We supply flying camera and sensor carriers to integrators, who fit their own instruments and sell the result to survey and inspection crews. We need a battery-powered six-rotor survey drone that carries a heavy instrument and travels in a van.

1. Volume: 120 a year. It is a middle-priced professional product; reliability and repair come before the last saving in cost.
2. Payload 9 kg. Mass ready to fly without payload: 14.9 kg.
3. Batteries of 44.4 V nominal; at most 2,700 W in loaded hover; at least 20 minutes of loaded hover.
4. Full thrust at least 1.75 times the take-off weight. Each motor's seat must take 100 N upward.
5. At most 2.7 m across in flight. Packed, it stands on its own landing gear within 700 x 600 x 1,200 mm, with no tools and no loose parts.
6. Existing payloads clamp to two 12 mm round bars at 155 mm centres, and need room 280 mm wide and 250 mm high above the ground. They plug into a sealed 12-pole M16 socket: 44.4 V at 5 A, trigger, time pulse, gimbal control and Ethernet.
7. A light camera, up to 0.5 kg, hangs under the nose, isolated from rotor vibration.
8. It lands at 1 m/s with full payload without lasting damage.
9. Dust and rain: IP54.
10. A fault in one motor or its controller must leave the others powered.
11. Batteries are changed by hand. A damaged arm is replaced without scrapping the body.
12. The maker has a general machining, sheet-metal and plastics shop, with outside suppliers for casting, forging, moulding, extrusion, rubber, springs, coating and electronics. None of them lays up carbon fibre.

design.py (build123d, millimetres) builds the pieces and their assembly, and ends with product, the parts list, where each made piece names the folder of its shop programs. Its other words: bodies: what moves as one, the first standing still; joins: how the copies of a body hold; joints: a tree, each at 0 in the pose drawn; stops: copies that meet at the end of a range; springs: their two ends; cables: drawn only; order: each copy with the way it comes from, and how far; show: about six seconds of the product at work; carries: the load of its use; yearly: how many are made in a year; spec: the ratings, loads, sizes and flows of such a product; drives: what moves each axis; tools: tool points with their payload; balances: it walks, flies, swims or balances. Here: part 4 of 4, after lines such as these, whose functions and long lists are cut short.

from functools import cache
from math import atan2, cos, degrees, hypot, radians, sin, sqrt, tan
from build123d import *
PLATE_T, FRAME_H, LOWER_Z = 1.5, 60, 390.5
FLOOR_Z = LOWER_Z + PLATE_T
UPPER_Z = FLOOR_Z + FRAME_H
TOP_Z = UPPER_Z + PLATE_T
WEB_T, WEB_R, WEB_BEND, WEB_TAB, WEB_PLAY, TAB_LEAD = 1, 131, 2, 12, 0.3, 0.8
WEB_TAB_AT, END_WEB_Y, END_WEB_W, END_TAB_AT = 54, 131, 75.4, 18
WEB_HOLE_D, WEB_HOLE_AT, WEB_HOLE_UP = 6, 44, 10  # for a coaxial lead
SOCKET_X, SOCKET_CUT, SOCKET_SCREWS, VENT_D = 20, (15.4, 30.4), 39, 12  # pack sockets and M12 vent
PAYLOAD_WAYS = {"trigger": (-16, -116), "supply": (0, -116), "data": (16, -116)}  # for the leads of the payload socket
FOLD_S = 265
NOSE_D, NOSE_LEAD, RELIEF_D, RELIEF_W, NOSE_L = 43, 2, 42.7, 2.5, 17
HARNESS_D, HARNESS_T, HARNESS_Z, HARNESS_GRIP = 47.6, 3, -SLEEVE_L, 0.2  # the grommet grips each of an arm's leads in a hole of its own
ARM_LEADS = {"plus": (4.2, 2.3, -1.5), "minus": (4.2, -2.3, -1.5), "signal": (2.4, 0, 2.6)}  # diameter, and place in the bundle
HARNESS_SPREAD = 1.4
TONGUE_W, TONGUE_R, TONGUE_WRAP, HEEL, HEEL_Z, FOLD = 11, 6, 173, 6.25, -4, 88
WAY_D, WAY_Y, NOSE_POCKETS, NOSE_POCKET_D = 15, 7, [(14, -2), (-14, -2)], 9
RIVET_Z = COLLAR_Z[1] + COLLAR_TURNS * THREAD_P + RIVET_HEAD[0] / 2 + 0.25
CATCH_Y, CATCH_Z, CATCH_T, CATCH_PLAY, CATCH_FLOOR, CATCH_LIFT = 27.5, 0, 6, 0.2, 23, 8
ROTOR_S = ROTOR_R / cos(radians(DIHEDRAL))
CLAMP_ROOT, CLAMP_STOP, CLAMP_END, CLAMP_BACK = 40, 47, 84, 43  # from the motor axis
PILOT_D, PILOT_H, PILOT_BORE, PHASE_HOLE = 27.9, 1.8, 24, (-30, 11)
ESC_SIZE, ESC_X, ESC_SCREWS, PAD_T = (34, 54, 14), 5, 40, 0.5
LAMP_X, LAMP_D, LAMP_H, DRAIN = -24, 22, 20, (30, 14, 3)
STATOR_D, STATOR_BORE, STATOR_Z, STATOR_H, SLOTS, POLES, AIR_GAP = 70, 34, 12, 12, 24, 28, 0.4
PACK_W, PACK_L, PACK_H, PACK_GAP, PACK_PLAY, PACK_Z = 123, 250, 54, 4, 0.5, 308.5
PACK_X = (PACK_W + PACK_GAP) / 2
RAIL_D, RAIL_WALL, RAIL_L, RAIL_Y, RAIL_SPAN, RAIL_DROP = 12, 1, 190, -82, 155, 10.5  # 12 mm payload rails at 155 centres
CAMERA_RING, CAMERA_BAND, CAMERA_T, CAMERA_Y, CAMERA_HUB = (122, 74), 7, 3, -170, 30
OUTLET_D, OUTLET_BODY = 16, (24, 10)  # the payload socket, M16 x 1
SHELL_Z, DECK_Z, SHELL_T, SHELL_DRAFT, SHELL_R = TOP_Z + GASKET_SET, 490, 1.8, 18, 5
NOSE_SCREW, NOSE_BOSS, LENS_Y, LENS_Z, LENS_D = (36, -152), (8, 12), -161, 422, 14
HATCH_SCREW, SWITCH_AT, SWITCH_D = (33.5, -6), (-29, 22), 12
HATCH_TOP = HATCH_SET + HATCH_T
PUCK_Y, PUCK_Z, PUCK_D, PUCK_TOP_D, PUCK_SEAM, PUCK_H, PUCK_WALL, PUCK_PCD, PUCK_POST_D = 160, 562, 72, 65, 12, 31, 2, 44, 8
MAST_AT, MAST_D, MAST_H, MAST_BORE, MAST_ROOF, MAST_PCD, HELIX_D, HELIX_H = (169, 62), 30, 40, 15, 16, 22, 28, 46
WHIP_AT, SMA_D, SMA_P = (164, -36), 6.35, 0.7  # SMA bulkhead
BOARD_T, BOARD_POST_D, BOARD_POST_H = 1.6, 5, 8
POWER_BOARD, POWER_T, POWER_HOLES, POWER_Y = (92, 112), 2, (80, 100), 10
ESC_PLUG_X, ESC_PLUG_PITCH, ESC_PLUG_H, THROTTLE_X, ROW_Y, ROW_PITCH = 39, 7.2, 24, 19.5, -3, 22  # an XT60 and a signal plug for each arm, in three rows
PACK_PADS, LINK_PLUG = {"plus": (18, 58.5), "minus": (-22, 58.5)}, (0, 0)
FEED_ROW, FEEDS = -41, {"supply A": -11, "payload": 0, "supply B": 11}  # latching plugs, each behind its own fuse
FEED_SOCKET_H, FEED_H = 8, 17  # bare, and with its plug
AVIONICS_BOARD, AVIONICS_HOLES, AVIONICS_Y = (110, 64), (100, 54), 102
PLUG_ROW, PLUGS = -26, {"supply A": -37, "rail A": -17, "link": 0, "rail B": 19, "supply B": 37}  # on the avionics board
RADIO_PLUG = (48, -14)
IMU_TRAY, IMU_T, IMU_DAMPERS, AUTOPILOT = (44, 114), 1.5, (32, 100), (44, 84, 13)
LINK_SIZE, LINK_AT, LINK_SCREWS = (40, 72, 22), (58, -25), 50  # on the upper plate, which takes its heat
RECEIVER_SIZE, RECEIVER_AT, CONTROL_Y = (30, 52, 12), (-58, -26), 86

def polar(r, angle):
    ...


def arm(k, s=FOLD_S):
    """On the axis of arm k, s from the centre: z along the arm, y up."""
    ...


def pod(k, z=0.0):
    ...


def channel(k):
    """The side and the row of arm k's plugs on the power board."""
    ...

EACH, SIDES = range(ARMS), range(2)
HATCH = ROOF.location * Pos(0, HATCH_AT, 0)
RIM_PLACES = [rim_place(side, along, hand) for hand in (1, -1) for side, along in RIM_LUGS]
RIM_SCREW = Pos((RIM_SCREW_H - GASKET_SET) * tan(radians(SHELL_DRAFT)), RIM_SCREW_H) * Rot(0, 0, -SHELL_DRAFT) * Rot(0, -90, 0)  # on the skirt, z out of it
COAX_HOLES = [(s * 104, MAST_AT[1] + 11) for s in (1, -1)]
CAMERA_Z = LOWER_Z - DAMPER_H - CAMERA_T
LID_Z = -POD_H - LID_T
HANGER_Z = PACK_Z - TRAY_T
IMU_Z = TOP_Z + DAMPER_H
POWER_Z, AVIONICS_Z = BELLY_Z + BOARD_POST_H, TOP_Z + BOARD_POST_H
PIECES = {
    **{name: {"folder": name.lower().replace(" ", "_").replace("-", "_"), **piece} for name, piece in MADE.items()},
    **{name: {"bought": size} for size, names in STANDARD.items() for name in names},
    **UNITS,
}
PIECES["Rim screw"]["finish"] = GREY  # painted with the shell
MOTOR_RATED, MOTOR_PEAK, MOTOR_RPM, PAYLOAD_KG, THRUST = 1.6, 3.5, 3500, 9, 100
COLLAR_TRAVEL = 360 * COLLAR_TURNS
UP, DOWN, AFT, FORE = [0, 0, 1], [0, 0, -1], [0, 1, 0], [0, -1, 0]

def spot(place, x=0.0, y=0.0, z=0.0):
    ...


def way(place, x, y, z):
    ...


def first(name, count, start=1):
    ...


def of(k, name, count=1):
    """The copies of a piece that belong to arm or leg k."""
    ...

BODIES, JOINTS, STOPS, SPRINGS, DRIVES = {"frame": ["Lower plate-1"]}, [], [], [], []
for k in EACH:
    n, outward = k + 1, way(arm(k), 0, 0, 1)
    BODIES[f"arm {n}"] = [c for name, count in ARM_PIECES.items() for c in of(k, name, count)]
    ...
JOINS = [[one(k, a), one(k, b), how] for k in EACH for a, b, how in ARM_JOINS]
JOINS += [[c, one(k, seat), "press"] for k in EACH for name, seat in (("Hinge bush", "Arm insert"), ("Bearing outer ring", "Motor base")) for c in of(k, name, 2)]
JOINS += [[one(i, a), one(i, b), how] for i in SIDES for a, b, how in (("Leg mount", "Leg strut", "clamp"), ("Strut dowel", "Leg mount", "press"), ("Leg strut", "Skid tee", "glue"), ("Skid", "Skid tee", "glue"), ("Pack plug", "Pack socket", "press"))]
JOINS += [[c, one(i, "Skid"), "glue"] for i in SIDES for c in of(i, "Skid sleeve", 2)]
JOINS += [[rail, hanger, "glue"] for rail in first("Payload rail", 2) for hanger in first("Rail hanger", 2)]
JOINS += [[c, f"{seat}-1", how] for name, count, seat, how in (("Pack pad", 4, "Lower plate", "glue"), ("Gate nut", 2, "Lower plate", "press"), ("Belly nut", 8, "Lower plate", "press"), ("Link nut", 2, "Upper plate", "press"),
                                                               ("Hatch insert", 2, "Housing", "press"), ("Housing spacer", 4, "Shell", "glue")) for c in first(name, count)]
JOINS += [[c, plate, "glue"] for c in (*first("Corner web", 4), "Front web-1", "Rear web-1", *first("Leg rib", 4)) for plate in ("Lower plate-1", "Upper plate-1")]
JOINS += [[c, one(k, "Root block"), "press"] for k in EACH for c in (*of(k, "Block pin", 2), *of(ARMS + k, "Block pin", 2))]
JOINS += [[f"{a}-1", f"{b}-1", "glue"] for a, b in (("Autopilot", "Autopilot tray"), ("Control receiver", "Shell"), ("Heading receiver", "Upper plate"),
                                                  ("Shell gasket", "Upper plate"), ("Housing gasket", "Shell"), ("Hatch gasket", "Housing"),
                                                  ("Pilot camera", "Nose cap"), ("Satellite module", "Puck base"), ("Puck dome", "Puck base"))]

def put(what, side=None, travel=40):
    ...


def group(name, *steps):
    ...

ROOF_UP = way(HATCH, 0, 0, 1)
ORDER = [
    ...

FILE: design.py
    *[put(c, way(at * RIM_SCREW, 0, 0, 1), 15) for name in ("Rim washer", "Rim screw") for c, at in zip(first(name, 8), RIM_PLACES)],
    # The leads of puck, control receiver and arming switch are plugged into the autopilot through the deck's window.
    group("housing", put("Housing-1"), put(first("Hatch insert", 2), ROOF_UP, 10), put("Hatch gasket-1", ROOF_UP, 10)), {"put": ["@housing"], "path": [[0, 0, 10], [0, -20, 0], [0, 0, 60]]},
    put(first("Housing screw", 4), UP, 60),
    group("hatch", put("Hatch-1"), put("Arming switch-1", ROOF_UP, 20), put("Switch nut-1", way(HATCH, 0, 0, -1), 20)), put("@hatch", ROOF_UP, 20),
    put(first("Hatch washer", 2), ROOF_UP, 10), put(first("Hatch screw", 2), ROOF_UP, 15),
    *[step for k in EACH for step in (put(f"@propeller {k + 1}", UP, 15), put(of(k, "Hub screw", 4), UP, 25))],
    put(first("Battery pack", 2), AFT, PACK_L + 20), put("Battery gate-1", AFT), put(first("Gate screw", 2), DOWN, 15), put(first("Pack plug", 2), AFT, 20),
]


def lead(d, finish, *points):
    """A cable through (body, point); it heads from each point's neighbour to the other."""
    at = [Vector(p) for _, p in points]
    heads = [(at[min(i + 1, len(at) - 1)] - at[i]).normalized() if i == 0 else (at[i] - at[i - 1]).normalized() if i == len(at) - 1
             else ((at[i + 1] - at[i]).normalized() + (at[i] - at[i - 1]).normalized()).normalized() for i in range(len(at))]
    return {"d": d, "finish": finish, "through": [[body, list(p), [round(v, 3) for v in head]] for (body, p), head in zip(points, heads)]}


def fixed(d, finish, *points):
    return lead(d, finish, *[("frame", p) for p in points])


POWER_TOP, AVIONICS_TOP = POWER_Z + POWER_T, AVIONICS_Z + BOARD_T
LEAD_COLOURS = {"plus": "red rubber", "minus": "black rubber", "signal": "white rubber"}

def arm_lead(k, kind):
    """From its plug on the power board to the controller. A wave in the frame lets the board come down; a coil in the root sleeve has 45 mm of slack, and the fold takes 31."""
    (d, x, y), (side, row) = ARM_LEADS[kind], channel(k)
    plug = Vector(side * THROTTLE_X, row, POWER_TOP + 6) if kind == "signal" else Vector(side * ESC_PLUG_X, row + (1 if kind == "plus" else -1) * ESC_PLUG_PITCH / 2, POWER_TOP + ESC_PLUG_H)
    mouth = Vector(spot(arm(k, 118), x, y - 3))
    wave = [(*(round(v, 2) for v in tuple(plug + t * (mouth - plug))[:2]), z + y) for t, z in ((0.18, UPPER_Z - 8), (0.42, UPPER_Z - 26), (0.68, FLOOR_Z + 10))]
    rise = [tuple(plug), (plug.X, plug.Y, POWER_TOP + ESC_PLUG_H + 5), *wave, tuple(mouth)]
    grip = [spot(arm(k), HARNESS_SPREAD * x, HARNESS_SPREAD * y, HARNESS_Z + z) for z in (-4, HARNESS_T / 2, HARNESS_T + 3)]
    coil = [(0, -11, 158), (13, 0, 172), (0, 13, 186), (-13, 0, 200), (0, -13, 214), (3, -WAY_Y, 231), (0, -WAY_Y, FOLD_S - NOSE_L - 3), (0, -WAY_Y, FOLD_S - 6)]
    tube_run = [spot(arm(k), x, y - WAY_Y, 8), spot(arm(k), x, y - 2, RIVET_Z), spot(arm(k), x, y, 90), spot(arm(k, ROTOR_S - CLAMP_END), x, y), spot(arm(k, ROTOR_S - CLAMP_ROOT + 4), x, y),
                spot(pod(k), ESC_X - ESC_SIZE[0] / 2, x, y - 14.5)]
    return lead(d, LEAD_COLOURS[kind], *[("frame", p) for p in rise + grip], *[("frame", spot(arm(k, s), u + x, v + y)) for u, v, s in coil], *[(f"arm {k + 1}", p) for p in tube_run])


def pod_leads(k):
    """With slack for the lid to hang a little under the pod."""
    on, face = f"arm {k + 1}", ESC_X - ESC_SIZE[0] / 2
    hole = [(PHASE_HOLE[0] + x, y) for x, y in (polar(2, a) for a in (300, 180, 60))]
    phases = [lead(3.4, finish, *[(on, spot(pod(k), *p)) for p in ((face, 22, 3.6 * i - 22), (-22, 24.5, 3.6 * i - 22), (-31, 17, 3.2 * i - 21), (hole[i][0] - 1, hole[i][1] + 6, 1.5 * i - 15), (*hole[i], -4), (*hole[i], 3), (*hole[i], STATOR_Z - 3))])
              for i, finish in enumerate(("yellow rubber", "blue rubber", "orange rubber"))]
    return [*phases, lead(1.6, "black rubber", *[(on, spot(pod(k), *p)) for p in ((face, -14, -18), (-20, -11, -16), (LAMP_X, -4, -17), (LAMP_X, 0, LID_Z + 7))])]


def pack_leads():
    z, outer, inner = FLOOR_Z + FRAME_H / 2, END_WEB_Y + 20.5, END_WEB_Y - 13.5
    out = [fixed(6, finish, (s * x, PACK_L / 2, 345), (s * x, 150, 348), (s * (x - 14), outer + 28, 385), (s * (SOCKET_X + 4), outer + 24, z + up - 4), (s * SOCKET_X, outer + 8, z + up), (s * SOCKET_X, outer, z + up))
           for s in (1, -1) for x, up, finish in ((PACK_X + 6, 5, "red rubber"), (PACK_X - 6, -5, "black rubber"))]
    inside = [fixed(6, finish, (s * SOCKET_X, inner, z + up), (s * SOCKET_X, inner - 8, z + up + 1), (x, y + 32, z + 17), (x, y + 13, z + 24), (x, y - 4, z + 13), (x, y - 4, z - 4), (x, y, POWER_TOP + 6), (x, y, POWER_TOP))
              for s, up, finish, (x, y) in ((1, 5, "red rubber", PACK_PADS["plus"]), (-1, -5, "black rubber", PACK_PADS["minus"]))]
    link = fixed(6, "yellow rubber", (-SOCKET_X, inner, z + 5), (3 - SOCKET_X, inner - 13, z + 5), (0, inner - 22, z), (SOCKET_X - 3, inner - 13, z - 5), (SOCKET_X, inner, z - 5))
    return [*out, *inside, link]


def avionics_leads():
    (link_x, link_y), link_z, pilot_top = LINK_AT, TOP_Z + LINK_SIZE[2] / 2, IMU_Z + IMU_T + AUTOPILOT[2]
    link_in, link_out, link_front, link_back = link_x - LINK_SIZE[0] / 2, link_x + LINK_SIZE[0] / 2, link_y - LINK_SIZE[1] / 2, link_y + LINK_SIZE[1] / 2
    plug = {name: (x, AVIONICS_Y + PLUG_ROW, AVIONICS_TOP + 4) for name, x in PLUGS.items()}
    back, control = RECEIVER_AT[1] + RECEIVER_SIZE[1] / 2, CONTROL_Y - RECEIVER_SIZE[0] / 2
    out = [
        fixed(4, "grey rubber", (*LINK_PLUG, POWER_TOP + 4), (0, -2, 413), (0, -18, 421), (0, -30, 433), (0, -18, 446), (0, 10, 448), (0, 28, 456), (0, 45, 460), (0, 60, 462), (0, 68, 471), plug["link"]),
        *[fixed(3.5, "red rubber", (x, FEED_ROW, POWER_TOP + FEED_SOCKET_H), (x, FEED_ROW, POWER_TOP + FEED_H), (x, FEED_ROW - 5, 425), (x, -62, 420), (x, -73, 430), (x, -62, 441), (s * 16, -30, 443), (s * 26, -4, 446), (s * 48, 24, 447), (s * 58, 46, 456),
                (s * 54, 58, 473), (s * 45, 70, 484), (*plug[name][:2], AVIONICS_TOP + FEED_H), (*plug[name][:2], AVIONICS_TOP + FEED_SOCKET_H))
          for s, name, x in ((-1, "supply A", FEEDS["supply A"]), (1, "supply B", FEEDS["supply B"]))],
        *[fixed(3, "grey rubber", plug[name], (x, 68, 477), (x, 54, 479), (x, AUTOPILOT[1] / 2, pilot_top - 5)) for name, x in (("rail A", -10), ("rail B", 10))],
        fixed(2.5, "black rubber", (RADIO_PLUG[0], AVIONICS_Y + RADIO_PLUG[1], AVIONICS_TOP + 4), (53, 84, 477), (64, 66, 476), (66, 42, 470), (link_x + 2, 24, link_z + 1), (link_x, link_back, link_z)),
        fixed(2, "black rubber", (-12, 10, pilot_top), (-12, 10, 495), (-2, 2, 505), (16, 6, 508), (22, 24, 508), (8, 40, 508), (-10, 36, 506), (-23, 38, 508), spot(HATCH, *SWITCH_AT, -19), spot(HATCH, *SWITCH_AT, HATCH_TOP - 14)),
        fixed(3, "black rubber", (-4, AUTOPILOT[1] / 2, pilot_top - 4), (-4, 70, 483), (0, 130, 477), (0, PUCK_Y - 9, 476), (0, PUCK_Y, DECK_Z - 4), (0, PUCK_Y, DECK_Z + 4), (0, PUCK_Y, PUCK_Z + 3)),
        fixed(2.5, "black rubber", (0, LENS_Y + 9, LENS_Z), (0, -END_WEB_Y - 4, LENS_Z), (0, -END_WEB_Y + 8, LENS_Z), (12, -96, 430), (42, -83, 445), (53, -78, 458), (link_x, link_front - 8, link_z), (link_x, link_front, link_z)),
        fixed(3, "grey rubber", (6, control, DECK_Z + 6), (6, 56, DECK_Z + 6), (6, 42, DECK_Z + 1), (6, 36, pilot_top)),
        *[fixed(3, "grey rubber", (x, -30, z), (s * 33, -30, z + 3), (s * 28, -30, pilot_top - 7), (s * AUTOPILOT[0] / 2, -30, pilot_top - 6))
          for s, x, z in ((1, link_in, link_z + 5), (-1, RECEIVER_AT[0] + RECEIVER_SIZE[0] / 2, TOP_Z + 9))],
    ]
    for s, across in ((1, [(106, -46, 412), (97, -47, 440)]), (-1, [(-100, -50, 420), (-60, -58, 447), (40, -58, 448), (80, -40, 444)])):
        wall, socket = Rot(0, 0, 90 - 90 * s) * Pos(WEB_R, -s * WEB_HOLE_AT, FLOOR_Z + WEB_HOLE_UP), -41 - 6 * s
        out += [
            fixed(2, "black rubber", (s * MAST_AT[0], MAST_AT[1], FLOOR_Z + MAST_H - MAST_ROOF), (s * MAST_AT[0], MAST_AT[1], LOWER_Z - 1), (s * (MAST_AT[0] - 10), MAST_AT[1] + 4, LOWER_Z - 9), (s * 114, COAX_HOLES[0][1], LOWER_Z - 9),
                  (*COAX_HOLES[s < 0], LOWER_Z - 1), (*COAX_HOLES[s < 0], FLOOR_Z + 4), (s * 84, 46, 436), (-62 + 4 * s, 40, UPPER_Z - 9), (-64 + 4 * s, 32, TOP_Z + 2), (RECEIVER_AT[0] + 4 * s, 16, TOP_Z + 6), (RECEIVER_AT[0] + 4 * s, back, TOP_Z + 6)),
            fixed(2, "black rubber", (s * WHIP_AT[0], WHIP_AT[1], LOWER_Z + 7), (s * (WHIP_AT[0] - 7), WHIP_AT[1] - 4, FLOOR_Z + 13), spot(wall, 8), spot(wall, -10), *across,
                  (94, socket, TOP_Z + 2), (87, socket, link_z - 1), (link_out, socket, link_z)),
        ]
    return out


def payload_leads():
    """From the socket on the camera mount, up through the lower plate."""
    z, link_x, link_front = CAMERA_Z + CAMERA_T + 4, LINK_AT[0] + 9, LINK_AT[1] - LINK_SIZE[1] / 2
    link_z, pilot_z = TOP_Z + LINK_SIZE[2] / 2, IMU_Z + IMU_T + AUTOPILOT[2] / 2
    inside = {"supply": [(0, -106, 408), (0, -88, 416), (0, -72, 438), (0, -54, 440), (0, FEED_ROW - 1, 427), *[(FEEDS["payload"], FEED_ROW, POWER_TOP + h) for h in (FEED_H, FEED_SOCKET_H)]],
              "trigger": [(-18, -106, 430), (-12, -88, 452), (-4, -72, 471), (0, -56, pilot_z + 1), (0, -AUTOPILOT[1] / 2, pilot_z)],
              "data": [(20, -106, 418), (34, -92, 448), (56, -84, 449), (link_x - 2, -80, 458), (link_x, link_front - 8, link_z), (link_x, link_front, link_z)]}
    return [fixed(3, "red rubber" if name == "supply" else "grey rubber", (x / 3, CAMERA_Y + sqrt((OUTLET_BODY[0] / 2) ** 2 - (x / 3) ** 2), z), (0.9 * x, y - 22, z), (x, y - 10, z), (x, y, LOWER_Z - 1), (x, y, FLOOR_Z + 3), *inside[name])
            for name, (x, y) in PAYLOAD_WAYS.items()]


# Supply rails
#   44.4 V, 60 A in loaded hover and 230 A in bursts: two packs in series, each with a 250 A fuse, 8 AWG through two anti-spark plugs to the power board; pulling either plug cuts everything
#   44.4 V, a soldered 40 A blade fuse for each arm, so that a shorted controller leaves the other five flying
#   44.4 V, feeds A and B, each with its own 3 A fuse, lead and latching plugs: power board to avionics board
#   44.4 V, 5 A, behind a 7.5 A fuse: power board to the payload socket
#   5 V A from feed A and 5 V B from feed B, 3 A each: avionics board to the autopilot's two inputs; the autopilot feeds both receivers and the satellite module
#   12 V, 2 A, from feed B behind a 1 A fuse of its own: avionics board to the data link, which feeds the pilot camera
# Loads
#   motors 1 to 6, 38 A peak each from sagging packs: an 80 A controller in each pod, by a 12 AWG pair and a signal pair in the arm, and three 14 AWG phase leads; no brakes or encoders
#   lamps 1 to 6: the lamp output of each controller
#   arming switch: a momentary input of the autopilot, which gives no throttle until it is pressed and ignores it in flight; the radio's kill switch stops all six motors
#   payload socket: supply; trigger, time pulse and gimbal control from the autopilot; Ethernet to the data link
#   whip antennas: data link; heading antennas: heading receiver
# All but the pack, arm power and phase leads have two or more cores or a screen, and are drawn as one
# The leads' own plugs, the bullets at the controllers and the braided sleeve through each fold are not drawn
CABLES = [*(arm_lead(k, kind) for k in EACH for kind in ARM_LEADS), *(cable for k in EACH for cable in pod_leads(k)), *pack_leads(), *avionics_leads(), *payload_leads()]


def all_six(joint, value):
    return {f"{joint} {k + 1}": value for k in EACH}


product = {
    "name": "Six-rotor survey drone",
    "yearly": 120,
    "pieces": PIECES,
    "bodies": BODIES,
    "joins": JOINS,
    "joints": JOINTS,
    "stops": STOPS,
    "springs": SPRINGS,
    "drives": DRIVES,
    "tools": [{"on": "Payload rail-1", "at": [0, 0, HANGER_Z - RAIL_DROP], "payload_kg": PAYLOAD_KG}],
    "balances": True,
    "cables": CABLES,
    "order": ORDER,
    "carries": [{"on": first("Payload rail", 2), "newtons": round(9.81 * PAYLOAD_KG)}],
    "show": [
        {"move": all_six("rotor", 2160), "seconds": 3.5, "steady": True},
        {"move": {f"blade {k + 1}{b}": angle for k in EACH for b, angle in (("a", 90), ("b", -90))}, "seconds": 0.7},
        {"move": all_six("catch", CATCH_LIFT), "seconds": 0.2}, {"move": all_six("collar", COLLAR_TRAVEL), "seconds": 0.5},
        {"move": all_six("fold", FOLD), "seconds": 1.3},
    ],
    "spec": {"grams": 14900, "volts": 44.4, "watts": 2700, "ip": 54, "loads": [{"on": "Motor pod-1", "newtons": THRUST, "way": UP, "at": spot(pod(0))}]},
}
